**Kick-off memo: four-axis palletising robot arm**

The state grain and feed agency is tendering for its bagging depots, where sacks are still stacked by hand. It wants a floor-mounted four-axis palletising robot arm that lifts a row of sacks at a time. With similar buyers we plan for 300 a year.

**Work**
- Carry 160 kg, gripper included, at a reach of 3,100 mm from the turning axis to the tool's axis. A load measures up to 1.2 by 0.4 m and stays level throughout.
- At 2,000 mm out, bring the tool's mounting face to any height from 400 to 2,000 mm above the floor.
- Slew at least 140° to either side. Slew and first arm axis run at 120°/s, the second arm axis at 108°/s.
- Turn the load half a turn either way, at 288°/s.
- Return to a taught position within 1 mm.
- Run two shifts a day in a dry, fenced hall, protected to IP40.

**Site**
- The base stands on a floor area of 1,000 by 1,000 mm. The robot weighs 1,200 kg at most.
- Depots move it with their own lift trucks, whose forks are 125 by 50 mm.
- Supply is 380 V three-phase, 9 kVA, and air at 7 bar. The control cabinet is a separate project.

**Gripper**
- Grippers are tendered separately. They bolt to the ISO 9409-1 pattern: pitch circle 125 mm, M10 screws, 10 mm dowels, 80 mm centring.
- They need two 8 mm air lines, 24 V at 3 A and eight signals at the wrist.

**Upkeep and safety**
- Depot fitters must be able to change any motor without taking the arm apart.
- When power fails, the arm holds its load. It restarts without being taught again.
- If the controls fail, the slew and both arm axes must still be stopped mechanically at the ends of their range.

Processes and suppliers are open.

The designer's answer:

**1. The load at full stretch sizes everything.** The load weighs 160 × 9.81 = 1,570 N. With wrist, forearm and linkage, about 270 kg hangs at the elbow. Masses of our own parts are estimates until castings are weighed.

**2. Two nearly equal links, never fully straight.** The upright arm is 1,250 mm and the forearm 1,240. The shoulder lies 380 ahead of the turning axis, and the tool 270 beyond the wrist pivot. With 160° between the links, shoulder to wrist is 2,452 mm, so reach is 380 + 2,452 + 270 = 3,102. A wrist of 250 would fall 18 mm short of the brief. Opening to 165° would then give 3,099, but decision 6 shows what that costs; the longer wrist only adds 20 / 250 = 8% to the load's pull in the levelling rods.

**3. The forearm's motor stays at the shoulder.** A drive at the elbow is simpler, but motor and reducer weigh 74 kg and would add 74 × 9.81 × 1.25 = 910 N m to the first arm axis (J2). Instead, two drives face each other on the shoulder axis. One turns the arm. The other (J3) turns a 350 mm crank, whose rod pulls an equally long tail on the forearm.

**4. Rods keep the load level.** A fifth motor at the wrist would add mass where it hurts most. Two rods and a triangle on the elbow form parallelograms from turret to wrist. They come closest to dead centre, 17.5°, with the arm 40° back.

**5. A gas cylinder carries the arm.** At 84° forward, J2 must hold about 3,780 N m of its rated 4,400. The remaining 620 accelerate roughly 740 kg m², of which 270 are the motor's own rotor seen through the gearing, at only 0.8 rad/s². A nitrogen cylinder that pulls from elbow to turret takes off 12.8 kN × 0.239 m ≈ 3,050 N m there, which raises this to 5.0 rad/s². A larger motor and reducer would do the same with more mass and current.

**6. The rear rod sets the stretch limit.** At 160° the tail's lever is 350 × sin 160° = 120 mm. J3's peak of 8,000 N m then pulls 67 kN: 83 MPa in the 40 × 8 tube (804 mm²), against the rod bearings' static 90 kN. At 165° the pull would be 88 kN.

The crank sits on its shaft with six M16 screws, whose friction alone would slip at peak torque. Six fitted 16 mm dowels on an 88 mm circle take it: 8,000 / 0.044 / 6 = 30 kN each, and up to 67 / 6 = 11 kN more from the rod's pull, together 206 MPa in shear.

**7. Four servo drives with cycloidal reducers.** One arc minute at 3.1 m is 0.9 mm, so gearing with ordinary backlash is out. Rated torque is motor torque × ratio × 0.8, or the reducer's rating where that is less.

| Axis | Motor, ratio | Rated / peak, N m | Needed |
|---|---|---|---|
| J1 slew | 35 N m, 115 | 3,100 / 7,750 | about 2,470 kg m² at full reach, rotor included: 120°/s in 0.7 s at peak |
| J2 arm | 48 N m, 116 | 4,400 / 11,000 | about 1,230 N m held at 55° forward, the worst angle with the balancer |
| J3 forearm | 35 N m, 116 | 3,200 / 8,000 | about 2,500 N m held, forearm level |
| J4 tool | 3.2 N m, 101 | 250 / 625 | 23 kg m², rotor included: 288°/s in 0.5 s at rated |

Each motor has a brake and an absolute encoder. Two cells in the base keep the encoders counting. J3's reducer is also tilted by the overhung rod, by 10,200 N m at peak, so it is ordered with wider-set main bearings for 14,000.

**8. Iron below, aluminium above.** The base is grey iron. The turret's cheeks see high tension when both arm drives peak, so the turret is ductile iron, as are crank and triangle. Arm, forearm and wrist housing are A356-T6; iron of the same walls would weigh 2.7 times as much.

**9. Leads twist along the turning axis.** Thirteen leads rise through a hollow reducer. In the 229 mm sleeve alone, ±158° would twist them by 690° a metre. A leaning standpipe lengthens the free run to about 560 mm: 282° a metre, against 360 for the chosen robot cables. The pipe leans away from crank and rod, which sweep over the axis. Five leads continue inside arm and forearm, with slack bends at each joint, to the tool motor and to a plate with two air fittings and a 12-pole socket.

**10. Feet on the diagonals.** Foot tips lie 499 mm from the axis. Along the sides they would span 998 mm and leave no room to place the base; on the diagonals it measures about 820 by 855, sockets included. Fork pockets are 150 by 92 mm clear.

**11. Stops behind the software.** A peg meets a block at 162° of slew. A striker on the arm meets polyurethane pads a degree past each end of J2. Pads also catch the crank at its upper slope and the forearm at both ends of its fold.

**Making, at 300 a year**
- Seven sand castings: patterns pay at this volume, dies do not. They ask for 1.2° draft, 3 mm of stock on machined faces, and cored hollows.
- Rods: tube butt welded to drop-forged eyes (1,800 a year), both seats bored after welding in one clamping, so that lengths match.
- Shafts, pins, caps and adapters: turned. Pinions and centre gear: hobbed and case hardened.
- Cowls, covers and brackets: laser cut, some bent.
- Bought: motors, reducers, bearings, seals, pads, cables, connectors.

**Assembly**
1. Fit floor cover, cable sleeve, J1 reducer and centre gear to the base.
2. Lower the turret over two guide dowels; screw it down; fit the standpipe.
3. Hoist the arm, with crank and shaft in its foot, between the cheeks. Press in the crank's dowels and tighten its screws.
4. Fit both shoulder reducers, adapters and motors from outside, then the stops.
5. Fit forearm and elbow shaft; set the bearings with shims.
6. Pin on the bench-built wrist, then rods and triangle.
7. Fit the J1 motor. Hang the empty balancer with the arm upright, then charge it.
8. Draw in the harness through split clamps and fill the reducers with grease.

For service, all four motors unscrew from outside with their pinions; the arm is propped first. For J2's motor the balancer's gas is let out too: its 3,050 N m would throw up an unloaded arm, which weighs down with only 3,780 − 1,570 × 1.25 × sin 84° = 1,830.

**Check against the brief**
- 160 kg: missed in the turret, estimated at 286 MPa against a yield of 300 when J2 and J3 peak together. Its cheeks must be thickened outward, since the arm's striker passes 5 mm from the inside, until that falls to 300 / 1.5 = 200 MPa; 1,200 − 1,085 = 115 kg are free for this and the stops. Holding torques are within rating on every axis. To be tested: J3's reducer under tilt, which its supplier must confirm, and J4's reducer under a load that hangs off its axis.
- Reach 3,100 mm: met, 3,102.
- Heights of 400 and 2,000 mm at 2,000 out: met; the arm leans 37° and 6° forward (limit 84), J3 stands at −24° and 19° (−65 to 70), the forearm's slope at −61° and 12° (−100 to 25).
- Load level: met by rods as long as their links, 1,250 and 1,240.
- Slew ±140°: met, ±158°, and still ±140° if the stop's absorbers fit into the 18° between. Load ±180°: met, ±360°.
- Speeds: to be tested. J1 needs 20 × 115 = 2,300 rpm and J4 4,850, 1.5 and 1.6 times the speed at which these motors give rated power. Their supplier must confirm the torque there on 380 V, since they are rated at 400.
- Within 1 mm: to be tested; an arc minute at J1 takes 0.9, so the reducers' lost motion must be agreed first.
- Two shifts: not shown; the life of reducers and bearings and the castings' fatigue are to be worked out.
- IP40: missed at the floor cover's 1 mm gaps at the feet, which have no margin against the standard's 1 mm wire and must be sealed; the rest is to be tested. The grilles of the two motor fans have 6 mm slots, which keep fingers from the blades but not dirt from the fans, so these are bought closed to IP54 themselves; mesh would clog with feed dust, and the cowls are open at their other end.
- Floor area: met, 820 by 855. Mass: to be weighed with the changes; the model has 1,085 kg. Forks: met, 125 by 50 in 150 by 92; balance on the truck to be tested.
- 9 kVA: to be tested over a cycle; the motors' ratings add up to 19.5 kW. J1 alone peaks at 7,750 × 2.09 = 16,200 W, which the cabinet must cap or buffer.
- Gripper pattern and services: met, with M10 and 10 mm holes on 125, a recess of 80, two air lines for 10 bar against 7, and 12 poles of 3 A for the ten needed. The flange is 142 mm across, so a gripper that centres on the standard's 160 mm outside will not fit.
- Motor change: met, by four flange screws each; no joint of the arm is undone.
- Holding without power: to be tested; J3's brake must hold about 22 N m, and J2's 3,780 / 116 = 33 if the gas is lost. Restart: met while the cells last, about 2 × 2,400 mAh / 0.4 mA = 12,000 hours.
- Mechanical stops: missed in part. Full slew at full reach carries about 2,470 × 2.09² / 2 = 5,400 J, more than the stop absorbs, and the forearm's lowest slope is limited by software only. The slew needs absorbers for this energy and the motor's push, whose room between drum and turret is to be checked, and a peg and block that outlast their peak: over the 158 − 140 = 18° that can be given up, even a steady torque is 5,400 / 0.314 + 7,750 = 25,000 N m, and the present peg bends at 2.5 × 7,750 = 19,400. The crank needs a second stop, at that lowest slope and clear of the arm that swings round it. A bent slew peg can be changed only with the turret lifted. J2 brings 740 × 2.09² / 2 = 1,620 J: even over its pad's whole 24 mm, or 0.124 rad, that means 1,620 / 0.124 + 11,000 = 24,000 N m and 168 MPa in the striker's root, where A356-T6 may yield at 165. It needs absorbers or a stronger striker; the other arm pads are still to be calculated.

**Next**
Turret, stops and floor cover: the model below has none of the changes that they need, and is not released without these.

design.py (build123d, millimetres) builds the pieces and their assembly, and ends with product, the parts list, where each made piece names the folder of its shop programs. Its other words: bodies: what moves as one, the first standing still; joins: how the copies of a body hold; joints: a tree, each at 0 in the pose drawn; stops: copies that meet at the end of a range; loops: pins that close a linkage; couples: gears, screws, belts and cables; cables: drawn only; order: each copy with the way it comes from, and how far; show: about six seconds of the product at work; stands: false if it is held, hung or bolted down; mounted: what a wall, door or bench holds; yearly: how many are made in a year; spec: the ratings, loads, sizes and flows of such a product; drives: what moves each axis; tools: tool points with their payload; tolerances: datums, sizes and fits that matter, by piece. Part 1 of 6:

FILE: design.py
from collections import defaultdict, namedtuple
from functools import cache
from math import acos, asin, atan2, cos, degrees, hypot, pi, radians, sin, tan

from build123d import *


# ---------------------------------------------------------------- axes and links
SHOULDER_OUT, SHOULDER_HIGH = 380, 630
ARM, FOREARM, WRIST_OUT, FLANGE_DROP = 1250, 1240, 270, 138
CRANK = 350  # the forearm's tail is as long
FRONT_WING = (-210, 220)  # from the elbow, and from the wrist pivot, to the upper rod
REAR_WING = (220, 140)  # from the elbow, and from the shoulder, to the lower rod
J1_RANGE, J2_RANGE, J3_RANGE, J4_RANGE = (-158, 158), (-84, 40), (-65, 70), (-360, 360)

# ---------------------------------------------------------------- shop sizes
DRAFT, FORGE_DRAFT, STOCK, LEAD_IN, EDGE_BREAK = 1.2, 5, 3, 0.8, 0.5
SLIP, PRESS = 0.04, 0.05  # off a shaft that is pushed in, on one that is pressed
WIDE_SLIP, WIDE_PRESS = 0.14, 0.08  # the same on large diameters
RUN, SHORT = 0.12, 0.3  # off a shaft that runs in a pressed bush, and off a length that must not bottom
PITCH = {3: 0.5, 4: 0.7, 5: 0.8, 6: 1, 8: 1.25, 10: 1.5, 12: 1.75, 14: 2, 16: 2, 20: 2.5}
TAP_DRILL = {3: 2.5, 4: 3.3, 5: 4.2, 6: 5, 8: 6.8, 10: 8.5, 12: 10.2, 14: 12, 16: 14, 20: 17.5}
CLEAR = {3: 3.4, 4: 4.5, 5: 5.5, 6: 6.6, 8: 9, 10: 11, 12: 13.5, 14: 15.5, 16: 17.5, 20: 22}
HEAD = {3: 5.5, 4: 7, 5: 8.5, 6: 10, 8: 13, 10: 16, 12: 18, 14: 21, 16: 24, 20: 30}  # ISO 4762
HEX_KEY = {3: 2.5, 4: 3, 5: 4, 6: 5, 8: 6, 10: 8, 12: 10, 14: 12, 16: 14, 20: 17}
CLAMP_HOLE = 6.8  # castings are bolted to the machine's table through these

# ---------------------------------------------------------------- bearings and seals: bore, outside, width
Ring = namedtuple("Ring", "bore d width")
ELBOW_BEARING, PIVOT_BEARING = Ring(55, 90, 23), Ring(40, 68, 19)  # 32011, 32008
ROD_BEARING, CRANK_BEARING, GEAR_BEARING = Ring(40, 80, 28), Ring(120, 165, 22), Ring(85, 110, 13)  # BS2-2208, 6924, 61817
EYE_BEARING, EYE_BEARING_PROUD = Ring(30, 47, 18), 2  # GE 30, whose inner ring is the wider
SEAL_30, SEAL_52, SEAL_56, SEAL_70, SEAL_85 = Ring(30, 42, 7), Ring(52, 68, 8), Ring(56, 72, 9), Ring(70, 90, 10), Ring(85, 110, 10)
CIRCLIP, EYE_CIRCLIP, CIRCLIP_PLAY = Ring(70, 83.5, 2.5), Ring(41, 49.5, 1.75), 0.15  # DIN 472 for bores of 80 and 47
BUSH, ROD_SEAL, WIPER, PISTON_SEAL, LIP = Ring(30, 44, 30), Ring(30, 40, 7), Ring(30, 40, 5), Ring(75, 85, 6), 0.5
BALL_WASHER, DOWEL_SLEEVE = Ring(13, 35, 5), Ring(16, 20, 30)  # DIN 6340, ISO 13337
Dowel = namedtuple("Dowel", "d long sunk over")  # ISO 8734; sunk is the part that is pressed in
DOWEL, GUIDE_DOWEL, SHAFT_DOWEL, FLANGE_DOWEL = Dowel(16, 40, 20, 0.018), Dowel(12, 60, 20, 0.018), Dowel(12, 40, 20, 0.018), Dowel(6, 20, 10, 0.012)
CRANK_DOWEL, CRANK_DOWEL_GRIP, DOWEL_PLUG = Dowel(16, 90, 60, 0.018), 30, 20  # it grips so far in crank and shaft alike; the thread of the plug behind it
DOWEL_PLAY, CARRIER_PLAY, GUIDE_PLAY = 0.1, 0.2, 0.5  # oversize reamers: over the base stop's dowels, in the carriers of J3 and J4, over J1's guide dowels
TOOTHED_WASHER, SEALING_WASHER_10, SEALING_WASHER_12 = Ring(6.4, 11, 0.7), Ring(10.7, 16, 1.5), Ring(12.7, 18, 1.5)
SHIM_40, SHIM_55 = Ring(40, 50, 0.5), Ring(55, 68, 0.5)  # DIN 988, picked from 0.1 to 1 to set the bearings

# ---------------------------------------------------------------- servo motors: flange face at z = 0, shaft toward -z
Motor = namedtuple("Motor", "frame flange body length cap spigot circle bolt shaft reach key screw bearing stator rotor sockets")
SHOULDER_MOTOR = Motor(200, 42, 385, 445, 120, 180, 215, 12, 42, 82, (12, 8, 50), 10, Ring(45, 85, 19), 170, 104,
                       ((40, 100, 0, 25), (23, 100, 44, 25), (17, 100, -44, 25)))
ELBOW_MOTOR = Motor(180, 20, 376, 440, 120, 114.3, 200, 12, 35, 65, (10, 8, 40), 10, Ring(40, 80, 18), 152, 92,
                    ((40, 88, 0, 328), (23, 80, 0, 420)))
TURRET_MOTOR = ELBOW_MOTOR._replace(flange=42, body=385, length=445, sockets=((40, 90, 0, 25), (23, 90, 44, 25), (17, 90, -44, 25)))
WRIST_MOTOR = Motor(80, 10, 126, 154, 62, 70, 90, 5, 19, 35, (6, 6, 20), 5, Ring(20, 42, 12), 68, 40,
                    ((17, 40, 14, 72), (12, 40, 14, 110)))  # sockets for power, encoder and fan, no two alike: thread, x, y, z
SPIGOT_HIGH, SOCKET_HIGH, BRACKET_SEAM, CORNER_STEP = 4, 10, 112, (36, 8)
COWL = {TURRET_MOTOR: 190, SHOULDER_MOTOR: 218}  # the two motors that have a fan
COWL_CORNER, COWL_FROM, COWL_TO, COWL_SHEET, COWL_GAP = 36, 55, 531.5, 1.5, 0.6
COWL_NOTCH, COWL_SCREW_Y, COWL_SCREW_Z, COWL_SEAM_Z, COWL_EYES = (26, 140), 40, 244, 367, (237, 289)
GRILLE_RINGS, GRILLE_SLOT, GRILLE_SPOKE = (22, 32, 42, 52, 62), 6, 5
FAN_D, FAN_CIRCLE, FAN_FROM, FAN_HIGH = 172, 162, 470, 51

# ---------------------------------------------------------------- cycloidal reducers: output face at z = 0, motor toward +z
Reducer = namedtuple("Reducer", "length body flange flange_from flange_to carrier pilot hole front back race crank module sun planet pins face race_off", defaults=(2,))
TURRET_REDUCER = Reducer(119, 400, 446, 31, 53, 368, 300, 102, 54, 22, 14, 30, 2.5, 48, 33, 52, (6, 29))
SHOULDER_REDUCER = Reducer(134, 250, 286, 101, 115, 196, 120, 58, 40, 22, 14, 22, 1.5, 18, 45, 46, (15, 35))
# The rear rod overhangs J3's reducer. With the crank's bearing taking half of its pull, it tilts the output at full reach by 3,100 N m at rest,
# 4,100 at rated and 10,200 at peak torque, so this one has larger main bearings, set wider, for 7,000 in running and 14,000 for a moment
ELBOW_REDUCER = SHOULDER_REDUCER._replace(length=97, flange_from=60, flange_to=74, race=18, race_off=8)
WRIST_REDUCER = Reducer(52, 113, 133, 42, 52, 98, 48, 20, 20, 10, 6, 11, 0.7, 18, 45, 40, (9, 18))
PILOT_HIGH, CARRIER_SUNK = 3, 6
# Grease goes in at the adapter, along the pinion and through the spur gears, and out at a plug in the piece on the output
GREASE_WAY, GREASE_OUT = 8, 72  # the carrier's back flange is bored so much wider than the discs; the outlets of J2 and J3 lie on this radius
OUTPUT_ORING = {TURRET_REDUCER: (310, 3), SHOULDER_REDUCER: (180, 3), ELBOW_REDUCER: (180, 3), WRIST_REDUCER: (90, 1.5)}
CASE_ORING = {SHOULDER_REDUCER: (203, 3), ELBOW_REDUCER: (203, 3), WRIST_REDUCER: (106, 2)}
WELL_ORING, WELL_ORING_AT, SEAL_SCREW_ANGLES = (394, 3.5), 9, range(4, 360, 36)
GROOVE_WIDE, GROOVE_DEEP = 1.24, 0.8  # of an O-ring's cord
PINION_TEETH, WHEEL_TEETH, WHEEL_FROM, WHEEL_TO, WHEEL_BORE = 27, 87, 240, 268, 100
BACKLASH = 0.06  # of a module, off each tooth
TURRET_MOTOR_OUT, TURRET_MOTOR_ANGLE, TURRET_MOTOR_Z = TURRET_REDUCER.module * (PINION_TEETH + WHEEL_TEETH) / 2, 31, 353
SHOULDER_ADAPTER_HIGH, ELBOW_ADAPTER_HIGH, WRIST_ADAPTER_HIGH, SEAL_PLATE_HIGH = 61, 34, 52, 18
WRIST_ADAPTER_D, WRIST_ADAPTER_FLANGE = 108, 8

# ---------------------------------------------------------------- base
DRUM_R, DRUM_WALL, DRUM_FROM, DRUM_TOP = 290, 27, 10, 195
FOOT_TIP, FOOT_WIDE, FOOT_HIGH, FOOT_RIM, FOOT_ANGLES = 505, 210, 54, 82, (45, 135, 225, 315)
SOLE_FROM, ANCHOR_OUT, ANCHOR_SIDE = 296, 455, 50
POCKET_OUT, POCKET_LONG, POCKET_FROM, POCKET_TOP, POCKET_WALL, TUNNEL_WIDE = 395, 206, 62, 182, 14, 150
POCKET_HOLES = [(side * x, 56) for side in (-1, 1) for x in (316, 356)]
BOX_WIDE, BOX_OUT, BOX_TOP, BOX_WALL = 220, 400, 175, 18
HATCH_Y, HATCH, HATCH_WINDOW, HATCH_SCREWS = 342, (80, 170), (60, 120), [(x, y) for x in (-28, 28) for y in (-74, 74)]  # the cover of the encoders' cells
WELL_R, WELL_FLOOR, WELL_UNDER = 232, 98, 80
WELL_LEDGE, DRAIN_GROOVE = 132, 16  # the reducer's bored seat runs down past the ends of its screws' holes, and a cast groove in it leads to the drain
SLEEVE_BORE, SLEEVE_TOP, SLEEVE_MOUTH_R = 62, 310, 2.5
DRAIN_OUT, DRAIN_Z = 299, 148
PEG_OUT, PEG_FROM, PEG_TOP, PEG_SUNK, PEG_D, BUFFER_D = 266, 204, 266, 60, 36, 46
PEG_BOSS_D, PEG_BOSS_TOP = 66, 340
BASE_STOP, BASE_STOP_PITCH = (120, 44, 42), 22  # met at 162 degrees; screws and dowels take turns along it

# ---------------------------------------------------------------- turret
HUB_R, HUB_Z, FLOOR_UNDER, FLOOR_TOP, BOLT_SEAT = 200, 223, 275, 312, 308
NEAR_CHEEK, FAR_CHEEK = (189, 251), (-156, -211)  # inner and outer faces
NEAR_RING_R, FAR_RING_R = 176, 154
FRONT_FOOT, FRONT_WALL_TOP = -312, 452
HUB_RIBS = (56, -184, -290), (126, -144, -262), (182, -56, -200)  # under the floor, on both sides: x, and y from and to
CHAMBER_D, CHAMBER_TOP, GEAR_BOSS_D = 270, 274, 136
BALANCER_LUG, BALANCER_LUG_R, BALANCER_PIN_HIGH = (205, 241), 38, 240
STOP_ANGLES = (85, -54)  # forward from upright; the arm's striker lands flat on the pads a degree past J2's range
STOP_BLOCK, SHOULDER_PAD, ELBOW_PAD, BLOCK_CORNER = (56, 40, 39), (60, 40, 24), (80, 40, 20), 2
STOP_SCREWS, PAD_SCREWS = ((-16, 0), (5, 0)), ((-24, 0), (2, 0))
SHOULDER_PAD_SCREWS = ((-18, -9), (-18, 9))  # in the cheek, beside the striker's way
STOP_LEDGE, PAD_WEB = (22, 50), 6  # the ledge behind a block at its tip and root; what is left of a pad under a screw's head
TAIL_PAD, TAIL_PAD_SCREWS = (100, 40, 20), ((-12, 0), (12, 0))
# The crank lands flat on a pad a degree past the controller's limit of the forearm's slope. Crushed, the pad lets it go to 29 degrees:
# the harness is then still clear of the rod's eye, and the levelling rods are 17 degrees short of their dead centre
CRANK_STOP_SLOPE, CRANK_STOP_OUT, CRANK_STOP_X, CRANK_POST = 26, 290, -55, (42, 100)
CRANK_PAD, CRANK_PAD_SCREWS = (100, 40, 30), ((-36, 0), (36, 0))

# ---------------------------------------------------------------- zero: a gauge pin joins two reamed holes, at J4 a gauge key two notches
ZERO_PIN, ZERO_DEEP, J1_ZERO, J3_ZERO = 8, 16, (-86, -222), (170, 38)  # J2's holes lie in line with the arm's striker
NOTCH_ANGLE, NOTCH_WIDE, NOTCH_DEEP = -70, 3, 7

# ---------------------------------------------------------------- upright arm, from the shoulder
ARM_DEEP, ARM_WALL, ARM_FAR, ARM_NEAR = 88, 18, -121, 79
FOOT_R, FOOT_EARS, FOOT_FACE, FOOT_WINDOW = 97, (-94, 84), 121, (193, 368)
ARCH_FROM, ARCH_NEAR, ARCH_CORNERS = 240, 49, (60, 30)  # the crank's window in the back wall ends in an arch, which passes the foot's twist to the box
ARCH_BEAD, ARCH_BEAD_TOP = 16, 390  # the back wall swells inward round the arch and tapers out above it
FORK_R, FORK_INNER, FORK_OUTER, FORK_FROM, FORK_RIDGE = 73, 98, 140, 850, (-30, 1115)
DIAMOND, DIAMONDS = (58, 108), (406, 556, 706, 856)
STRIKER_HIGH, STRIKER_HALF, STRIKER_X, STRIKER_ROOT = 194, 22, 184, 8
STRIKER_SPAN, STRIKER_SWEEP, STRIKER_WEB = (131, 216), 13, 146  # a sector that runs back so many degrees, on a web from the hub
STRIKER_CORES = ((177, 36, 152), (112, 26, 118))  # pockets from the inside of the foot: radius, across, to x
STOP_FROM = STRIKER_HALF + SHOULDER_PAD[2]
ACCESS_D, CENTRING_DEEP = 114, 14
BEARING_BOSS_D, BEARING_BOSS_INNER, BACK_SLOPE_FROM = 200, -80, 650

# ---------------------------------------------------------------- forearm, from the elbow
NOSE_R, NOSE_HALF, BEAM_HALF, BEAM_WALL, ELBOW_HUB_R, ELBOW_HUB_HALF, ELBOW_BOSS_D = 63, 65, 80, 13, 66, 95, 114
TAIL_R, TAIL_INNER, TAIL_OUTER = 58, 27, 50
ROUND_PORT, ROUND_PORT_D, SQUARE_PORT, SQUARE_PORT_SIZE = (-290, 73), 66, (-1073, 14), (54, 46)
FOLD_NOSE = (180, 12, 40)  # meets the elbow's pad: reach, drop and width
HUB_RECESS, HUB_RECESS_WIDE = ((-12, -56), (-38, -42, 50), (-54, -18)), 36
TICK_ANGLES, TICK_SPAN, TICK_WIDE, TICK_DEEP = range(60, 121, 10), (95, 105), 2, 1
COMB, COMB_SIZE, COMB_SCREWS = (-1063, 64), (54, 36), ((-12, -6), (12, -6))

# ---------------------------------------------------------------- wrist, from its pivot
EAR_R, EAR_INNER, EAR_OUTER = 65, 72, 106
HORN_BOSSES = (70, 66)  # round the upper rod's pin, outside and inside
WRIST_R, WRIST_TOP, WRIST_SHOULDER, WRIST_UNDER = 74, 8, 58, -78
FLANGE_D, FLANGE_THICK, FLANGE_RIM = 142, 30, 58
SERVICE_X, SERVICE, SERVICE_SIZE = 77, (-170, -5), (54, 100)
SERVICE_SOCKET, SERVICE_AIR, SERVICE_SCREWS = (4, -11), ((-13, 31), (13, 31)), ((-16, -38), (16, -38))
HOSE_ROOT, HOSE_ANGLE, HOSE_X, HOSE_SIZE, HOSE_SCREWS = (-153, 256), 32, -86, (96, 38), ((0, -10), (0, 10))

# ---------------------------------------------------------------- linkage
LUG, LUG_R, SHORT_COLLAR, LONG_COLLAR, PLATE_D, PLATE_THICK = 36, 45, 15, 57, 52, 12
PIN_FLANGE, RUNNER_THICK = (68, 12), 8  # the flange by which each pin stands on its lug: across, thick
CRANK_SHANK, CRANK_PLATE_THICK, CRANK_LUG_R = 50, 16, 50
GUIDE_WASHER, EYE_RECESS = Ring(68.3, 86, 6.85), 1  # leaves 0.15 between a lug and the recess in a rod's eye
EYE_R, EYE_WIDE, EYE_SHOULDER, EYE_NECK, EYE_SPIGOT, ROD_D, ROD_WALL = 55, 46, 80, 100, 10, 40, 8
TRIANGLE_FACE = -204
TRIANGLE_MID, TRIANGLE_HUB, TRIANGLE_HUB_R = TRIANGLE_FACE - LUG / 2, (-179, -243), 60
ROD_OFF = SHORT_COLLAR + ROD_BEARING.width / 2
UPPER_ROD_X, LOWER_ROD_X = TRIANGLE_FACE + ROD_OFF, TRIANGLE_FACE - LUG - ROD_OFF
WRIST_LUG_X, TURRET_LUG_X = (x + ROD_BEARING.width / 2 + LONG_COLLAR for x in (UPPER_ROD_X, LOWER_ROD_X))
CRANK_MID, CRANK_HUB, CRANK_HUB_R, CRANK_ROOT_R, CRANK_PILOT = -ROD_OFF - LUG / 2, (-16, -90), 79, 70, 20
CRANK_BEARING_X, CRANK_SHOULDER = CRANK_HUB[1] - SHORT - CRANK_BEARING.width, 132
ELBOW_CAP, WRIST_CAP, TAIL_CAP = (140, 36), (112, 10), (100, 8)  # across, thick
ELBOW_FLANGE = (128, 12)  # of the sleeve inside each elbow cap

# ---------------------------------------------------------------- balancer, down from its upper eye
# A cylinder that pulls: 13 bar of nitrogen under its piston give 6.5 kN with the arm upright, and 12.8 kN after the stroke of 238.
# That takes 1,010, 1,880 and 3,050 N m off J2 at 30, 55 and 84 degrees, where arm and rated load ask for 1,900, 3,110 and 3,780
GAS_PEAK = 32  # bar, at the end of a fast stroke
BALANCER_X, BALANCER_EYE_R, BALANCER_EYE_WIDE, LID_THICK = 267, 40, 30, 12
TUBE_D, TUBE_BORE, TUBE_MOUTH, TUBE_END, TUBE_THREAD = 95, 85, 86.5, 669, (90, 2, 26)
GUIDE_D, GUIDE_COLLAR, GUIDE_TIP, GUIDE_NOSE, GUIDE_END, GUIDE_BORE = 75, (104, 20), (62, 20), 18, 864, 33
LAND_BORE, LAND_LONG, LAND_EDGE = 30.4, 10, 0.1  # a land backs the rod's seal; the rest of the guide's bore stands clear of the rod
PISTON_FROM, PISTON_THICK, PISTON_PILOT, PISTON_THREAD, BREATHER_AT, GAUGE_AT = 92, 32, 21, (20, 1.5, 20), 76, 596
ROD_END, ROD_END_WIDE, ROD_END_BORE, ROD_END_BALL, ROD_END_TAPPED, ROD_THREAD = 94, 31, 25, 42.8, 42, (24, 2)  # ISO 12240-4, series K
LOCK_NUT = (36, 12)  # flats, height

# ---------------------------------------------------------------- connector plate, seen from behind
PANEL, PANEL_Z, SHEET = (216, 160), 92, 3
PANEL_SCREWS = [(x, y) for x in (-100, 0, 100) for y in (-73, 73)]
Socket = namedtuple("Socket", "at cutout screws")
POWER_SOCKET, SIGNAL_SOCKET = PANEL_SOCKETS = [Socket((18, v), (long, 35), [(x * pitch / 2, y) for x in (-1, 1) for y in (-16, 16)])
                                               for v, long, pitch in ((-34, 112, 130), (34, 86, 103))]  # sizes 24B and 16B
LEVERS_WIDE, LEVERS_OUT = 57, 22  # over a socket's two locking levers, and beyond each end of its body
PANEL_AIR, PANEL_EARTH = ((-76, 14), (-76, 44)), (-80, -34)
BOARD_SIZE, BOARD_OFF, BOARD_SCREWS = (48, 100), 10, [(x, y) for x in (-20, 20) for y in (-46, 46)]
CELLS, CELL_PEGS = ((-10, -14), (10, -14)), ((-6, 2.75), (6, 49.25))  # plus terminals of two AA holders, and their pegs

# ---------------------------------------------------------------- harness
Lead = namedtuple("Lead", "d x y low")  # its place in the sleeve, and its height in the base
J1_LEADS = Lead(14, 1, 19, 22), Lead(8, 1, 7, 42), Lead(6, 1, -1, 52)  # power, encoder, fan
J2_LEADS = Lead(14, 20, 10, 22), Lead(8, 20, -2, 42), Lead(6, 20, -10, 52)
J3_LEADS = Lead(14, -20, 4, 22), Lead(8, -20, -8, 44)
RIBBON_PITCH, RIBBON_SLOT = 8.2, (43, 8)
WRIST_LEADS = {k: Lead(d, k * RIBBON_PITCH, -18, 60) for k, d in zip(range(-2, 3), (8, 8, 6, 6, 8))}  # two air hoses, tool, encoder, power
GLAND_HIGH, GLAND_FOOT, GLAND_SCREWS = 27, 6, ((0, -54), (0, 54))
# A standpipe carries the gland high over the sleeve, for the leads to twist in. It leans away from the crank and the rear rod, which sweep over the axis
PIPE_D, PIPE_WALL, PIPE_LONG, PIPE_LEAN, PIPE_ANGLE = 70, 2, 340, 22, 135
PIPE_PLATE, PIPE_FOOT_D, PIPE_FLANGE_D, PIPE_SPIGOT, PIPE_PLAY, PIPE_EAR_R = 6, 77, 84, 8, 0.3, 9
PIPE_SCREWS, PIPE_DOWELS = ((25, -55), (25, 55), (-38, 38)), ((48, -28), (-6, 54))
FLOOR_CLAMP_AT, FLOOR_CLAMP_ANGLE, FLOOR_CLAMP_HIGH, CLAMP_PEG, CLAMP_PEGS = (-85, -29), 60, 42, 4, ((-14, 0), (14, 0))
FLOOR_CLAMP_ROWS, J2_ROW = (18, 32), (-9, 4, 13)  # J2's leads lie over the wrist's
WIRE, STRAP_X, STRAP_HIGH, STRAP_CLAMP, STRAP_CLAMP_Y, STRAP_SCREW = 4, 77, 18, (24, 14, 22), -192, 5
FRAME_X, FRAME_Y, FRAME_Z, FRAME_SIZE, FRAME_FOOT, FRAME_SCREWS = 48, 124, 42, (17, 61, 92), (56, 8), ((-20, 14), (20, 14))
SERVICE_LOOP = (-56, 136, 198)  # between connector plate and frame: from x, to x, at y
LOOP_REAR, LOOP_OUT, LOOP_CORNER = 66, -190, -120  # the slack loop of the first axis
RIBBON_CLAMP, RIBBON_OFF, RIBBON_SCREWS = (68, 16, 16), 9, ((-28, 0), (28, 0))
RIBBON_X, J2_CLAMPS, J2_BEND = 48, ((44, -200), (10, 140)), (-40, 0)  # from the shoulder: a clamp on the turret, one in the arm, and the slack bend between them
STRAP_GRIP, LUG_SHEET, LUG_BARREL = 60, 1, (6.4, 9, 17)  # from a terminal to its clamp; a cable lug's sheet, and its barrel: across, from, to
COVER_R, COVER_SHEET = 286, 1.5

SHOULDER = Vector(0, -SHOULDER_OUT, SHOULDER_HIGH)
ELBOW = SHOULDER + (0, 0, ARM)
WRIST = ELBOW + (0, -FOREARM, 0)
SHOULDER_OUTPUT = NEAR_CHEEK[1] - SHOULDER_REDUCER.flange_from
ELBOW_OUTPUT = FAR_CHEEK[1] + ELBOW_REDUCER.flange_from
WRIST_OUTPUT = FLANGE_THICK - FLANGE_DROP


# ================================================================ outlines and features
def polar(r, angle):
    return r * cos(radians(angle)), r * sin(radians(angle))


def circle_of(count, d, first=0):
    return [polar(d / 2, first + 360 * k / count) for k in range(count)]


def groups_of(count, each, d, first, pitch):
    return [polar(d / 2, first + 360 * k / count + (n - (each - 1) / 2) * pitch) for k in range(count) for n in range(each)]


def across(x, y=0, z=0, way=1):
    """A plane that looks along the shoulder axis."""
    return Plane((x, y, z), x_dir=(0, 1, 0), z_dir=(way, 0, 0))


def level(z, x=0, y=0, way=1):
    """A plane that looks up, or down."""
    return Plane((x, y, z), x_dir=(1, 0, 0), z_dir=(0, 0, way))


def radial(r, angle, z):
    """A plane that looks away from the z axis."""
    return Plane((*polar(r, angle), z), x_dir=(0, 0, 1), z_dir=(*polar(1, angle), 0))


def outline(*corners):
    """A polygon whose corners (u, v, radius) are rounded."""
    with BuildSketch() as sketch:
        Polygon(*[c[:2] for c in corners], align=None)
        for u, v, r in (c for c in corners if len(c) == 3):
            fillet(sketch.vertices().sort_by_distance((u, v, 0))[0], r)
    return sketch.face()


def belt(*discs):
    """The outline that runs anticlockwise round discs (u, v, radius); a negative radius is a hollow."""
    runs = []
    for (u, v, r), (p, q, s) in zip(discs, discs[1:] + discs[:1]):
        way = atan2(q - v, p - u) - acos((r - s) / hypot(p - u, q - v))
        runs.append((Vector(u + r * cos(way), v + r * sin(way)), Vector(p + s * cos(way), q + s * sin(way))))
    with BuildSketch() as sketch:
        with BuildLine():
            for (a, b), (c, _) in zip(runs, runs[1:] + runs[:1]):
                Line(a, b)
                TangentArc(b, c, tangent=b - a)
        make_face()
    return sketch.face()


def prism(face, plane, start, end, edge=0):
    """An outline drawn straight from start to end, its rims rounded."""
    with BuildPart() as part:
        extrude(plane.offset(start) * face, end - start, dir=plane.z_dir)
        if edge:
            ends = part.faces().sort_by(Axis(plane.origin, plane.z_dir))
            fillet(ends[0].edges() + ends[-1].edges(), edge)
    return part.part


def drafted(face, plane, start, end, edge=0, angle=DRAFT):
    """An outline that narrows from start to end as a pattern does, its far rim rounded."""
    pull = plane.z_dir * (1 if end > start else -1)
    with BuildPart() as part:
        extrude(plane.offset(start) * face, abs(end - start), dir=pull)
        draft(part.faces().sort_by(Axis(plane.origin, pull))[1:-1], Plane(plane.offset(start).origin, z_dir=pull), angle)
        if edge:
            fillet(part.faces().sort_by(Axis(plane.origin, pull))[-1].edges(), edge)
    return part.part


def rooted(face, plane, start, end, edge, root):
    """A drafted outline that runs into the wall at start with a fillet."""
    wall, way = plane.offset(start), 1 if end > start else -1
    with BuildPart() as part:
        add(prism(Pos(face.center()) * disc(2 * face.bounding_box().diagonal), wall, -way, 0))
        add(drafted(face, plane, start, end, edge))
        fillet(part.faces().filter_by(wall).sort_by(Axis(wall.origin, wall.z_dir * way))[1].inner_wires()[0].edges(), root)
        split(bisect_by=wall, keep=Keep.TOP if way > 0 else Keep.BOTTOM)
    return part.part


def slab(face, far, near, edge=0, parting=0):
    """A side outline drafted both ways along x from the parting."""
    with BuildPart() as part:
        add(drafted(face, Plane.YZ, parting, far, edge))
        add(drafted(face, Plane.YZ, parting, near, edge))
    return part.part


def disc(d, u=0, v=0):
    return Face(Wire.make_circle(d / 2, Plane((u, v, 0))))


def oblong(wide, high, r, u=0, v=0):
    return outline(*[(u + a * wide / 2, v + b * high / 2, r) for a, b in ((-1, -1), (1, -1), (1, 1), (-1, 1))])


def boss(d, y, z, start, end, edge=0):
    """A cast boss along x that is d across at its face."""
    return drafted(disc(d + 2 * abs(end - start) * tan(radians(DRAFT)), y, z), Plane.YZ, start, end, edge)


def creases(part, angle=30):
    """The edges of a solid at which its faces meet sharply."""
    faces = defaultdict(list)
    for face in part.faces():
        for edge in face.edges():
            faces[edge].append(face)
    return [e for e, f in faces.items() if len(f) == 2 and f[0].normal_at(e @ 0.5).get_angle(f[1].normal_at(e @ 0.5)) > angle]


def rod(d, start, end, mode=Mode.ADD):
    """A cylinder along z, at each current location."""
    with Locations((0, 0, (start + end) / 2)):
        Cylinder(d / 2, abs(end - start), mode=mode)


def hoop(bore, d, start, end, mode=Mode.ADD):
    """A ring about z."""
    revolve(Plane.XZ * outline((bore / 2, start), (d / 2, start), (d / 2, end), (bore / 2, end)), Axis.Z, mode=mode)


# A machined feature. Its plane looks out of the metal.
#   face: all within d and up to depth above the plane is taken off, but for an island of the inner diameter
#   bore: a seat with a lead-in, cut from a hole of the inner diameter;  relief: the same for clearance only;  spot: a flat-bottomed counterbore
#   drill, tap: holes; they begin inner above the plane where the metal is curved;  ream: a fitting hole with a lead-in
#   blind: a hole that ends in the drill's point;  bevel: 45 degrees off the edge of a spigot of d;  rim: the same on a low boss that is faced
#   edge: the mouth of a spot, drill or tap that lies open to the hand is broken by so much
Cut = namedtuple("Cut", "kind plane d depth spots inner edge", defaults=(((0, 0),), 0, 0))


def drilled_depth(cut):
    return cut.depth + 3 * PITCH[cut.d] if cut.kind == "tap" else cut.depth + 2 * (cut.kind == "ream")


def machine(*cuts):
    """Takes machined features out of the part that is being built."""
    tools = defaultdict(list)
    for cut in cuts:
        r = cut.d / 2
        mouth = [*dict.fromkeys([(r, -cut.edge), (r + cut.edge, 0), (r + cut.edge, cut.inner)])] if cut.edge else [(r, cut.inner)]
        if cut.kind == "face":
            section = [(cut.inner / 2, 0), (r, 0), (r, cut.depth), (cut.inner / 2, cut.depth)]
        elif cut.kind == "bore":
            section = [(0, -cut.depth), (r, -cut.depth), (r, -LEAD_IN), (r + LEAD_IN, 0), (0, 0)]
        elif cut.kind == "bevel":
            section = [(r - cut.depth, 0), (r + 1, -cut.depth - 1), (r + 1, 0)]
        elif cut.kind == "rim":
            section = [(r - cut.depth, 0), (r + cut.depth, -2 * cut.depth), (r + cut.depth, 0)]
        elif cut.kind == "blind":
            section = [(0, -cut.depth - 0.6 * r), (r, -cut.depth), (r, cut.inner), (0, cut.inner)]
        elif cut.kind in ("tap", "ream"):
            core, floor = (TAP_DRILL[cut.d] if cut.kind == "tap" else cut.d - 0.2) / 2, -drilled_depth(cut)
            mouth = mouth if cut.kind == "tap" else [(r, -LEAD_IN), (r + LEAD_IN, 0)]
            section = [(0, floor), (core, floor), (core, -cut.depth), (r, -cut.depth), *mouth, (0, cut.inner)]
        elif cut.kind == "relief":
            section = [(0, -cut.depth), (r, -cut.depth), (r, 0), (0, 0)]
        else:
            section = [(0, -cut.depth), (r, -cut.depth), *mouth, (0, cut.inner)]
        tool = Solid.revolve(Plane.XZ * outline(*section), 360, Axis.Z)
        tools[cut.kind] += [cut.plane.location * Pos(*spot) * tool for spot in cut.spots]
    for alike in tools.values():
        add(alike, mode=Mode.SUBTRACT)


def notch(ends):
    """Takes a zero notch out of the part that is being built; ends is a cut whose two spots are the slot's centres."""
    a, b = map(Vector, ends.spots)
    slot = Rot(0, 0, Vector(1, 0).get_signed_angle(b - a, Vector(0, 0, 1))) * belt((0, 0, ends.d / 2), ((b - a).length, 0, ends.d / 2))
    add(prism(Pos(a) * slot, ends.plane, -ends.depth, 0), mode=Mode.SUBTRACT)


def sunk_screws(plane, size, through, spots, sunk=None, edge=0):
    """Counterbores and clearance holes for cap screws."""
    return Cut("spot", plane, HEAD[size] + 2, sunk or size + 1, spots, edge=edge), Cut("drill", plane, CLEAR[size], through, spots)


# A turned shape: steps (diameter, z at which the step ends) from its start upward, outside and inside; a bore of 0 is solid.
Turned = namedtuple("Turned", "start outside inside edge", defaults=((), LEAD_IN))


def flank(shape, inside=False, bridged=False):
    """The corners (radius, z) of one side of a turned shape. Edges that stand out are chamfered, except at grooves and screw holes."""
    steps, out = (shape.inside, -1) if inside else (shape.outside, 1)
    sizes = [d for d, _ in steps]
    hull = sizes if inside else [min(max(sizes[:k + 1]), max(sizes[k:])) for k in range(len(sizes))]
    levels, corners = [shape.start] + [z for _, z in steps], []
    for k, d in enumerate(hull if bridged else sizes):
        for z, other, way in ((levels[k], k - 1, 1), (levels[k + 1], k + 1, -1)):
            rise = out * (d - hull[other]) / 2 if 0 <= other < len(sizes) else d
            edge = min(shape.edge, rise / 2) if d > 15 * inside and rise > 0.5 and d == hull[k] else 0
            high, long = (rise, 2 * rise) if edge and inside and rise < 1 else (edge, edge)  # a small step in a bore is a ramp
            corners += [(d / 2 - out * high, z), (d / 2, z + way * long)][::way] if edge else [(d / 2, z)]
    return [c for c, before in zip(corners, [None] + corners) if c != before]


def turn(shape):
    """Adds a turned shape to the part that is being built."""
    bore = flank(shape, inside=True) if shape.inside else [(0, shape.start), (0, shape.outside[-1][1])]
    revolve(Plane.XZ * outline(*flank(shape), *bore[::-1]), Axis.Z)


def turned_piece(shape, *cuts):
    with BuildPart() as part:
        turn(shape)
        machine(*cuts)
    return part.part


def cut_teeth(module, teeth, start, end):
    """Cuts the gaps of a 20 degree involute gear; a tooth lies on +x."""
    pitch, pressure = module * teeth / 2, radians(20)
    base, root, tip = pitch * cos(pressure), pitch - 1.25 * module, pitch + 1.05 * module

    def point(r, side):
        roll = acos(min(base / r, 1))
        half = pi / 2 / teeth + BACKLASH * module / 2 / pitch + tan(roll) - roll - tan(pressure) + pressure
        return r * cos(half), side * r * sin(half)

    low = max(base, root)
    with BuildSketch() as gap:
        with BuildLine():
            for side in (-1, 1):
                ThreePointArc(point(low, side), point((low + tip) / 2, side), point(tip, side))
            Polyline(*dict.fromkeys([point(low, -1), point(root, -1), point(root, 1), point(low, 1)]))
            Polyline(point(tip, -1), (tip + module, 0), point(tip, 1))
        make_face()
    cutter = Solid.extrude(Pos(0, 0, start) * gap.face(), (0, 0, end - start))
    add([Rot(0, 0, 360 * (k + 0.5) / teeth) * cutter for k in range(teeth)], mode=Mode.SUBTRACT)


# ================================================================ hole patterns
def dowel_room(dowel):
    """The depth of the hole that slides over a dowel."""
    return dowel.long - dowel.sunk + 2


CASE_SCREWS = {TURRET_REDUCER: (12, circle_of(16, 424, 11.25 - TURRET_MOTOR_ANGLE)), WRIST_REDUCER: (5, circle_of(12, 123, 15)),
               SHOULDER_REDUCER: (10, circle_of(24, 268, 7.5)), ELBOW_REDUCER: (10, circle_of(24, 268, 7.5))}
# Two of J1's sixteen output screws are sunk under its motor, so that they lie alike on all sides of the axis
UNDER_MOTOR = [polar(173, 24), polar(173, -24)]
BESIDE_MOTOR = [polar(173, way * angle) for way in (1, -1) for angle in (52, 67, 82, 98, 113, 128, 156)]
OUTPUT_SCREWS = {TURRET_REDUCER: (12, UNDER_MOTOR + BESIDE_MOTOR), WRIST_REDUCER: (8, groups_of(3, 2, 64, 60, 30)),
                 SHOULDER_REDUCER: (14, groups_of(3, 4, 152, 60, 18)), ELBOW_REDUCER: (14, groups_of(3, 4, 152, 60, 18))}
# A pilot centres each output, friction under its screws carries the torque, and dowels clock it. At J1 they only guide; the others take what friction leaves
# of an emergency stop: J2's are sleeves round three screws, J3's and J4's slide into the carrier with play. The carrier's holes: diameter, depth, places
OUTPUT_DOWELS = {TURRET_REDUCER: (GUIDE_DOWEL.d, GUIDE_DOWEL.sunk, [polar(173, 38), polar(173, 220)]),
                 SHOULDER_REDUCER: (DOWEL_SLEEVE.d, DOWEL_SLEEVE.width / 2 + 1, OUTPUT_SCREWS[SHOULDER_REDUCER][1][1::4]),
                 ELBOW_REDUCER: (SHAFT_DOWEL.d + CARRIER_PLAY, PILOT_HIGH + dowel_room(SHAFT_DOWEL), circle_of(3, 100, 60)),
                 WRIST_REDUCER: (FLANGE_DOWEL.d + CARRIER_PLAY, dowel_room(FLANGE_DOWEL), circle_of(3, 80, 60)[::2])}
ADAPTER_SCREWS, PLATE_SCREWS, COVER_SCREWS = groups_of(4, 2, 226, 0, 22), circle_of(3, 20, 30), groups_of(4, 2, 552, 0, 26)
CRANK_CIRCLE, SHAFT_TURN = 88, 90  # J3's output and its shaft stand turned so far from the crank, so that the shaft's two sets of dowels miss each other
CRANK_SCREWS, CRANK_DOWELS, SHAFT_END_SCREWS, SHAFT_END_DOWELS = (circle_of(6, CRANK_CIRCLE, first - turned) for turned in (0, SHAFT_TURN) for first in (30, 0))
CRANK_PLATE_SCREWS, TIE_SCREWS = circle_of(3, 28, 30), circle_of(3, 30, 30)
ELBOW_SCREWS, WRIST_SCREWS, TAIL_SCREWS = circle_of(6, 108, 30), circle_of(4, 88), circle_of(6, 82, 30)
TURRET_AXIS = Plane.XY.rotated((0, 0, TURRET_MOTOR_ANGLE))  # x points to the turret's motor
TURRET_OUTPUT = Plane((0, 0, HUB_Z), x_dir=TURRET_AXIS.x_dir, z_dir=(0, 0, -1))
TURRET_MOTOR_AT = polar(TURRET_MOTOR_OUT, TURRET_MOTOR_ANGLE)


def motor_screws(motor):
    return circle_of(4, motor.circle, 45)


def hub_cuts(faces, y, bearing, seal, cored=0):
    """Seats for two opposed taper roller bearings, each behind its seal."""
    near, far = faces
    seats = [Cut("bore", across(x, y, 0, way), bearing.d - WIDE_PRESS, seal.width + 1 + bearing.width, inner=cored) for x, way in ((near, 1), (far, -1))]
    return seats + [Cut("relief", s.plane.offset(-s.depth), bearing.d - 10, (near - far) / 2 - s.depth + 1, inner=cored) for s in seats]


def lug_cuts(x, y, z, d, bore=ROD_BEARING.bore, way=-1):
    """A lug from x to x + LUG, faced on both sides and bored for a rod's pin from the side that looks that way."""
    return [Cut("face", across(x + LUG, y, z), d, STOCK + 1), Cut("face", across(x, y, z, -1), d, STOCK + 1),
            Cut("bore", across(x + LUG * (way > 0), y, z, way), bore, LUG + STOCK + 1)]


# ================================================================ base
def on_feet(*spots):
    return [tuple(Vector(*spot).rotate(Axis.Z, angle))[:2] for angle in FOOT_ANGLES for spot in spots]


PANEL_PLANE = Plane((0, BOX_OUT, PANEL_Z), x_dir=(-1, 0, 0), z_dir=(0, 1, 0))
BASE_SEAT = HUB_Z - TURRET_REDUCER.flange_to
ANCHORS = on_feet((ANCHOR_OUT, -ANCHOR_SIDE), (ANCHOR_OUT, ANCHOR_SIDE))
BASE_CLAMPS = Cut("drill", level(FOOT_HIGH), CLAMP_HOLE, FOOT_HIGH + STOCK, on_feet((ANCHOR_OUT - 45, 0)), 1, EDGE_BREAK)
BASE_CASE_SCREWS = Cut("tap", TURRET_AXIS.offset(BASE_SEAT), 12, 26, [(u, -v) for u, v in CASE_SCREWS[TURRET_REDUCER][1]])
BASE_STOP_SCREWS = Cut("tap", level(DRUM_TOP, 0, PEG_OUT - 8), 12, 24, [(k * BASE_STOP_PITCH, 0) for k in (-2, 0, 2)])
BASE_STOP_DOWELS = Cut("ream", BASE_STOP_SCREWS.plane, DOWEL.d, DOWEL.sunk, [(k * BASE_STOP_PITCH, 0) for k in (-1, 1)])
BASE_DRAIN = Cut("tap", radial(DRAIN_OUT, -90, DRAIN_Z), 12, 18, inner=1)
BASE_EARTH = Cut("tap", radial(DRUM_R + 6, -45, 122), 8, 16, inner=1)
BASE_PANEL_SCREWS = Cut("tap", PANEL_PLANE, 5, 12, PANEL_SCREWS)
BASE_COVER_SCREWS = Cut("tap", level(DRUM_FROM, way=-1), 5, 10, COVER_SCREWS)
BASE_FRAME_SCREWS = Cut("tap", Plane((FRAME_X, FRAME_Y, FRAME_Z), x_dir=(-1, 0, 0), z_dir=(0, 1, 0)), 6, 14, FRAME_SCREWS)
BASE_HATCH_SCREWS = Cut("tap", Plane((0, HATCH_Y, BOX_TOP), x_dir=(0, 1, 0)), 5, 11, HATCH_SCREWS)
BASE_HOLES = [Cut("drill", level(FOOT_HIGH - 2), CLEAR[20], FOOT_HIGH - 2, ANCHORS, edge=EDGE_BREAK),  # M20 anchors
              Cut("drill", level(POCKET_TOP), CLEAR[16], POCKET_WALL + 2, POCKET_HOLES, edge=EDGE_BREAK),
              Cut("drill", BASE_DRAIN.plane, TAP_DRILL[12], 100, inner=1), BASE_DRAIN, BASE_EARTH,
              BASE_PANEL_SCREWS, BASE_HATCH_SCREWS, BASE_COVER_SCREWS, BASE_FRAME_SCREWS]

BASE_CUTS = [
    Cut("face", level(0, way=-1), 360, STOCK + 1, on_feet((360, 0))),
    Cut("face", level(DRUM_TOP), 2 * DRUM_R, STOCK + 1, inner=TURRET_REDUCER.flange - 8),
    Cut("face", level(BASE_SEAT), TURRET_REDUCER.flange - 6, STOCK + 1, inner=TURRET_REDUCER.body - 10),
    Cut("bore", level(DRUM_TOP), TURRET_REDUCER.flange + 2, DRUM_TOP - BASE_SEAT, inner=TURRET_REDUCER.flange - 2 * STOCK),
    Cut("bore", level(BASE_SEAT), TURRET_REDUCER.body, BASE_SEAT - WELL_LEDGE + 2 * STOCK, inner=TURRET_REDUCER.body - 2 * STOCK),
    Cut("face", level(WELL_FLOOR + 2), 108, STOCK + 1),
    Cut("bore", level(WELL_FLOOR + 2), SEAL_70.bore, WELL_FLOOR - WELL_UNDER + 3, inner=60),
    Cut("spot", level(FOOT_HIGH), 44, 2, ANCHORS, 8, EDGE_BREAK),
    Cut("ream", level(0, way=-1), 12, 20, on_feet((ANCHOR_OUT + 20, 0))[::2]),  # locating pins
    BASE_CASE_SCREWS, BASE_STOP_SCREWS, BASE_STOP_DOWELS, Cut("ream", level(DRUM_TOP, *J1_ZERO), ZERO_PIN, ZERO_DEEP),
]


@cache
def base_foot():
    half = FOOT_WIDE / 2
    plan, sole = (outline((root, -half), (FOOT_TIP - 22, -half, 30), (FOOT_TIP + 4, 0, 330), (FOOT_TIP - 22, half, 30), (root, half)) for root in (230, SOLE_FROM))
    with BuildPart() as foot:
        add(drafted(plan, Plane.XY, DRUM_FROM, FOOT_RIM + 10))
        add(prism(outline((220, 0), (520, 0), (520, FOOT_HIGH), (440, FOOT_HIGH, 200), (220, FOOT_RIM + 6)), Plane.XZ, -120, 120), mode=Mode.INTERSECT)
        fillet([e for e in creases(foot.part) if e.center().Z > 40 and e.center().X > 240], 5)
        add(drafted(oblong(330, FOOT_WIDE - 34, 20, 340), Plane.XY, 100, FOOT_HIGH, 8, 5), mode=Mode.SUBTRACT)  # tray between two rims
        gusset = outline((270, 50), (372, 50), (296, 110, 12), (270, 110))
        add(prism(gusset, Plane.XZ, -12, 12) & drafted(oblong(160, 22, 4, 320), Plane.XY, 48, 115, angle=3))
        add(drafted(sole, Plane.XY, DRUM_FROM, -STOCK, angle=3))
    return foot.part


def tunnels(wall=0):
    """The two ways for a lift truck's forks, which cut into the drum; with a wall, all that lies round them too."""
    high, out = POCKET_TOP - POCKET_FROM - 2 * POCKET_WALL, POCKET_OUT - POCKET_WALL - TUNNEL_WIDE / 2
    return [prism(oblong(TUNNEL_WIDE + 2 * wall, high + 2 * wall, 12 + wall, side * out, (POCKET_FROM + POCKET_TOP) / 2), Plane.XZ, -POCKET_LONG, POCKET_LONG)
            for side in (-1, 1)]


@cache
def base_skin():
    pocket_z, pocket_high = (POCKET_FROM + POCKET_TOP) / 2, POCKET_TOP - POCKET_FROM
    with BuildPart() as base:
        add(prism(oblong(2 * POCKET_OUT, pocket_high, 12, 0, pocket_z), Plane.XZ, -POCKET_LONG / 2, POCKET_LONG / 2, 3))
        add(drafted(disc(2 * DRUM_R), Plane.XY.rotated((0, 0, 90)), DRUM_FROM, DRUM_TOP + STOCK, 7))
        with PolarLocations(0, len(FOOT_ANGLES), FOOT_ANGLES[0]):
            add(base_foot())
        add(tunnels(), mode=Mode.SUBTRACT)
        box = drafted(oblong(BOX_WIDE + 6, 220, 10, 0, BOX_OUT - 70), Plane.XY, DRUM_FROM, BOX_TOP, 6)
        add(box.split(PANEL_PLANE, Keep.BOTTOM))
        add(prism(oblong(84, 78, 6, 0, DRAIN_Z + 4), Plane.XZ, 270, DRAIN_OUT, 3))  # pad of the drain plug
        add(prism(disc(22), BASE_EARTH.plane, -14, 0))
    return base.part


@cache
def base_rooms():
    """The hollow under the reducer's well with the way to the connector box, and the well."""
    inner, seat, recess = DRUM_R - DRUM_WALL, TURRET_REDUCER.body / 2, TURRET_REDUCER.flange / 2 + 1 - STOCK
    with BuildPart() as under:
        revolve(Plane.XZ * outline((0, -40), (inner - 2, -40), (inner, DRUM_FROM), (inner - 3, 158, 10), (WELL_R + 2, 158, 10),
                                   (WELL_R, WELL_UNDER, 24), (0, WELL_UNDER)), Axis.Z)
        add(prism(oblong(44, 120, 14, 0, DRAIN_Z + 38), Plane.XZ, 220, 280), mode=Mode.SUBTRACT)  # web for the drain
        add(tunnels(POCKET_WALL), mode=Mode.SUBTRACT)
        for x, _ in FRAME_SCREWS:  # posts for the harness frame
            add(prism(oblong(18, 26, 3, FRAME_X + x, FRAME_Y - 13), Plane.XY, FRAME_Z, WELL_UNDER + 5), mode=Mode.SUBTRACT)
        add(prism(oblong(BOX_WIDE - 2 * BOX_WALL, BOX_TOP - DRUM_FROM - 2 * BOX_WALL, 10), PANEL_PLANE, WELL_R + 8 - BOX_OUT, 10))
        add(drafted(oblong(*HATCH_WINDOW, 6), BASE_HATCH_SCREWS.plane, -BOX_WALL - 4, 15))
    with BuildPart() as well:
        revolve(Plane.XZ * outline((0, WELL_UNDER - 10), (30, WELL_UNDER - 10), (30, WELL_FLOOR + 5), (48, WELL_FLOOR + 5), (52, WELL_FLOOR),
                                   (seat + 5, WELL_FLOOR, 6), (seat + 5, WELL_LEDGE - 8), (seat - STOCK, WELL_LEDGE), (seat - STOCK, BASE_SEAT + STOCK),
                                   (recess, BASE_SEAT + STOCK), (recess, DRUM_TOP + STOCK), (recess - 3, DRUM_TOP + 45), (0, DRUM_TOP + 45)), Axis.Z)
        add(prism(oblong(DRAIN_GROOVE, DRAIN_GROOVE, 4, 0, -seat), Plane.XY, WELL_LEDGE - 12, DRAIN_Z + STOCK))
    return [under.part, well.part]


def make_base():
    with BuildPart() as base:
        add(base_skin())
        add(base_rooms(), mode=Mode.SUBTRACT)
        machine(*BASE_CUTS, BASE_CLAMPS, *BASE_HOLES)
    return base.part


# ================================================================ turret
def stop_plane(angle):
    """The seat of a shoulder stop on the inside of the near cheek: x points to the arm's striker."""
    out, onward = Vector(0, *polar(1, 90 + angle)), Vector(0, *polar(1, 90 + angle + (90 if angle > 0 else -90)))
    return Plane(SHOULDER + (NEAR_CHEEK[0], 0, 0) + out * STRIKER_HIGH + onward * (STOP_FROM + STOP_BLOCK[0] / 2), x_dir=-onward, z_dir=(-1, 0, 0))


PAD_SEAT = Plane((STOP_BLOCK[0] / 2, 0, STOP_BLOCK[2] - SHOULDER_PAD[0] / 2), x_dir=(0, 0, 1), z_dir=(1, 0, 0))


def pad_plane(angle):
    """The seat of a shoulder pad: the top of its block, and a land on the cheek that is level with it."""
    return Plane(stop_plane(angle).location * PAD_SEAT.location)


def stop_ledge(angle):
    """The ledge that takes the blow on a stop block. The block is set hard against it before its screws are tightened."""
    seat, back, (tip, root) = stop_plane(angle), -STOP_BLOCK[0] / 2, STOP_LEDGE
    side = outline((back, -5), (back, STOP_BLOCK[2], 3), (back - tip, STOP_BLOCK[2], 6), (back - root, 0), (back - root, -5))
    plane = Plane(seat.origin, x_dir=seat.x_dir, z_dir=-seat.y_dir)
    outward = round(plane.z_dir.dot(Vector(0, *polar(1, 90 + angle))))
    return prism(side, plane, *sorted((-50 * outward, 30 * outward)))


def crank_pad_plane():
    """The seat of the crank's pad, parallel to the crank's lower edge where they meet; x points away from the shoulder."""
    slope = CRANK_STOP_SLOPE - degrees(asin((CRANK_ROOT_R - CRANK_LUG_R) / CRANK))
    out, up = Vector(0, *polar(1, -slope)), Vector(0, *polar(1, 90 - slope))
    return Plane(SHOULDER + (CRANK_STOP_X, 0, 0) + out * CRANK_STOP_OUT - up * (CRANK_ROOT_R + CRANK_PAD[2]), x_dir=out, z_dir=up)


@cache
def crank_post():
    """Stands on the floor over the hub's wall, and carries the crank's pad."""
    seat = crank_pad_plane()
    return rooted(oblong(*CRANK_POST, 6, CRANK_STOP_X, seat.origin.Y), Plane.XY, FLOOR_TOP, seat.origin.Z + 30, 0, 5).split(seat, Keep.BOTTOM)


def ribbon_seat(at):
    """The seat of a clamp that aims the wrist's leads at their bend before the shoulder axis; they run along its y."""
    run = (Vector(0, *at) - Vector(0, *J2_BEND)).normalized()
    back = Vector(0, abs(run.Z), -run.Y * run.Z / abs(run.Z))
    return Plane(Vector(RIBBON_X, *at) - back * RIBBON_OFF, x_dir=(1, 0, 0), z_dir=back)


def earth_thread(at, lead, out):
    """A terminal of its own for an earth strap, masked against paint; the strap leaves the way of lead."""
    return Cut("tap", Plane(at, x_dir=lead, z_dir=out), 6, 13)


def strap_thread(terminal, side=1):
    """For the clamp that grips a strap in line with its terminal."""
    seat = Plane(terminal.plane.location * Pos(STRAP_GRIP, -side * STRAP_SCREW) * Rot(0, 0, -side * 90))
    return Cut("tap", seat, 5, 11, [(STRAP_SCREW, 0)])


AXLE = (-SHOULDER_OUT, SHOULDER_HIGH)
TURRET_RIBBON = Plane(Pos(SHOULDER) * ribbon_seat(J2_CLAMPS[0]).location)
TURRET_EARTH = earth_thread((140, -165, FLOOR_TOP), (*polar(1, 165), 0), (0, 0, 1))
TURRET_LUG = (REAR_WING[0] - SHOULDER_OUT, REAR_WING[1] + SHOULDER_HIGH)
BALANCER_PIN = (-SHOULDER_OUT, SHOULDER_HIGH + BALANCER_PIN_HIGH)
CHEEK_FACES = across(NEAR_CHEEK[1], *AXLE), across(FAR_CHEEK[1], *AXLE, -1)
CHEEK_BOSSES = SHOULDER_REDUCER.flange + 18, SHOULDER_REDUCER.flange
MOTOR_SEAT = level(TURRET_MOTOR_Z, *TURRET_MOTOR_AT)
TURRET_FLOOR_CLAMPS = Cut("drill", level(FLOOR_TOP), CLAMP_HOLE, 42,
                          [(0, -218), (0, 212), *[(side * x, y) for side in (-1, 1) for x, y in ((40, 212), (80, 208), (112, -218), (140, -240), (100, -262))]], 1, EDGE_BREAK)
TURRET_CHEEK_CLAMPS = [Cut("drill", across(x, 0, 0, way), CLAMP_HOLE, 64, ((-255, way * 375), (-232, way * 455))) for x, way in ((NEAR_CHEEK[1], 1), (FAR_CHEEK[1], -1))]
TURRET_FILLER = Cut("tap", level(FLOOR_TOP, -10, 100), 10, 14, inner=1)
TURRET_STOP_SCREWS = [Cut("tap", stop_plane(angle), 12, 23, STOP_SCREWS) for angle in STOP_ANGLES]
TURRET_PAD_SCREWS = [*(Cut("tap", pad_plane(angle), 6, 12, SHOULDER_PAD_SCREWS) for angle in STOP_ANGLES), Cut("tap", crank_pad_plane(), 6, 12, CRANK_PAD_SCREWS)]
TURRET_PIPE_SCREWS = Cut("tap", level(FLOOR_TOP).rotated((0, 0, PIPE_ANGLE)), 6, 12, PIPE_SCREWS)
TURRET_PIPE_DOWELS = Cut("ream", TURRET_PIPE_SCREWS.plane, FLANGE_DOWEL.d, FLANGE_DOWEL.sunk, PIPE_DOWELS)
TURRET_CLAMP_SCREWS = Cut("tap", level(FLOOR_TOP, *FLOOR_CLAMP_AT).rotated((0, 0, FLOOR_CLAMP_ANGLE)), 5, 10, RIBBON_SCREWS)
TURRET_CLAMP_PEGS = Cut("blind", TURRET_CLAMP_SCREWS.plane, CLEAR[CLAMP_PEG], CLAMP_PEG + 2, CLAMP_PEGS)
TURRET_STRAP_SCREW = Cut("tap", level(FLOOR_TOP, STRAP_X + STRAP_SCREW, STRAP_CLAMP_Y), 5, 11, [(STRAP_SCREW, 0)])
TURRET_ZEROS = [Cut("ream", level(FLOOR_TOP, *J1_ZERO), ZERO_PIN, FLOOR_TOP - FLOOR_UNDER),
                Cut("ream", across(BALANCER_LUG[1] + STOCK, *AXLE), ZERO_PIN, LUG + 2 * STOCK, [(0, STRIKER_HIGH)]),
                Cut("ream", across(TURRET_LUG_X - STOCK, AXLE[0] + J3_ZERO[0], AXLE[1] + J3_ZERO[1], -1), ZERO_PIN, FAR_CHEEK[0] - TURRET_LUG_X + STOCK)]
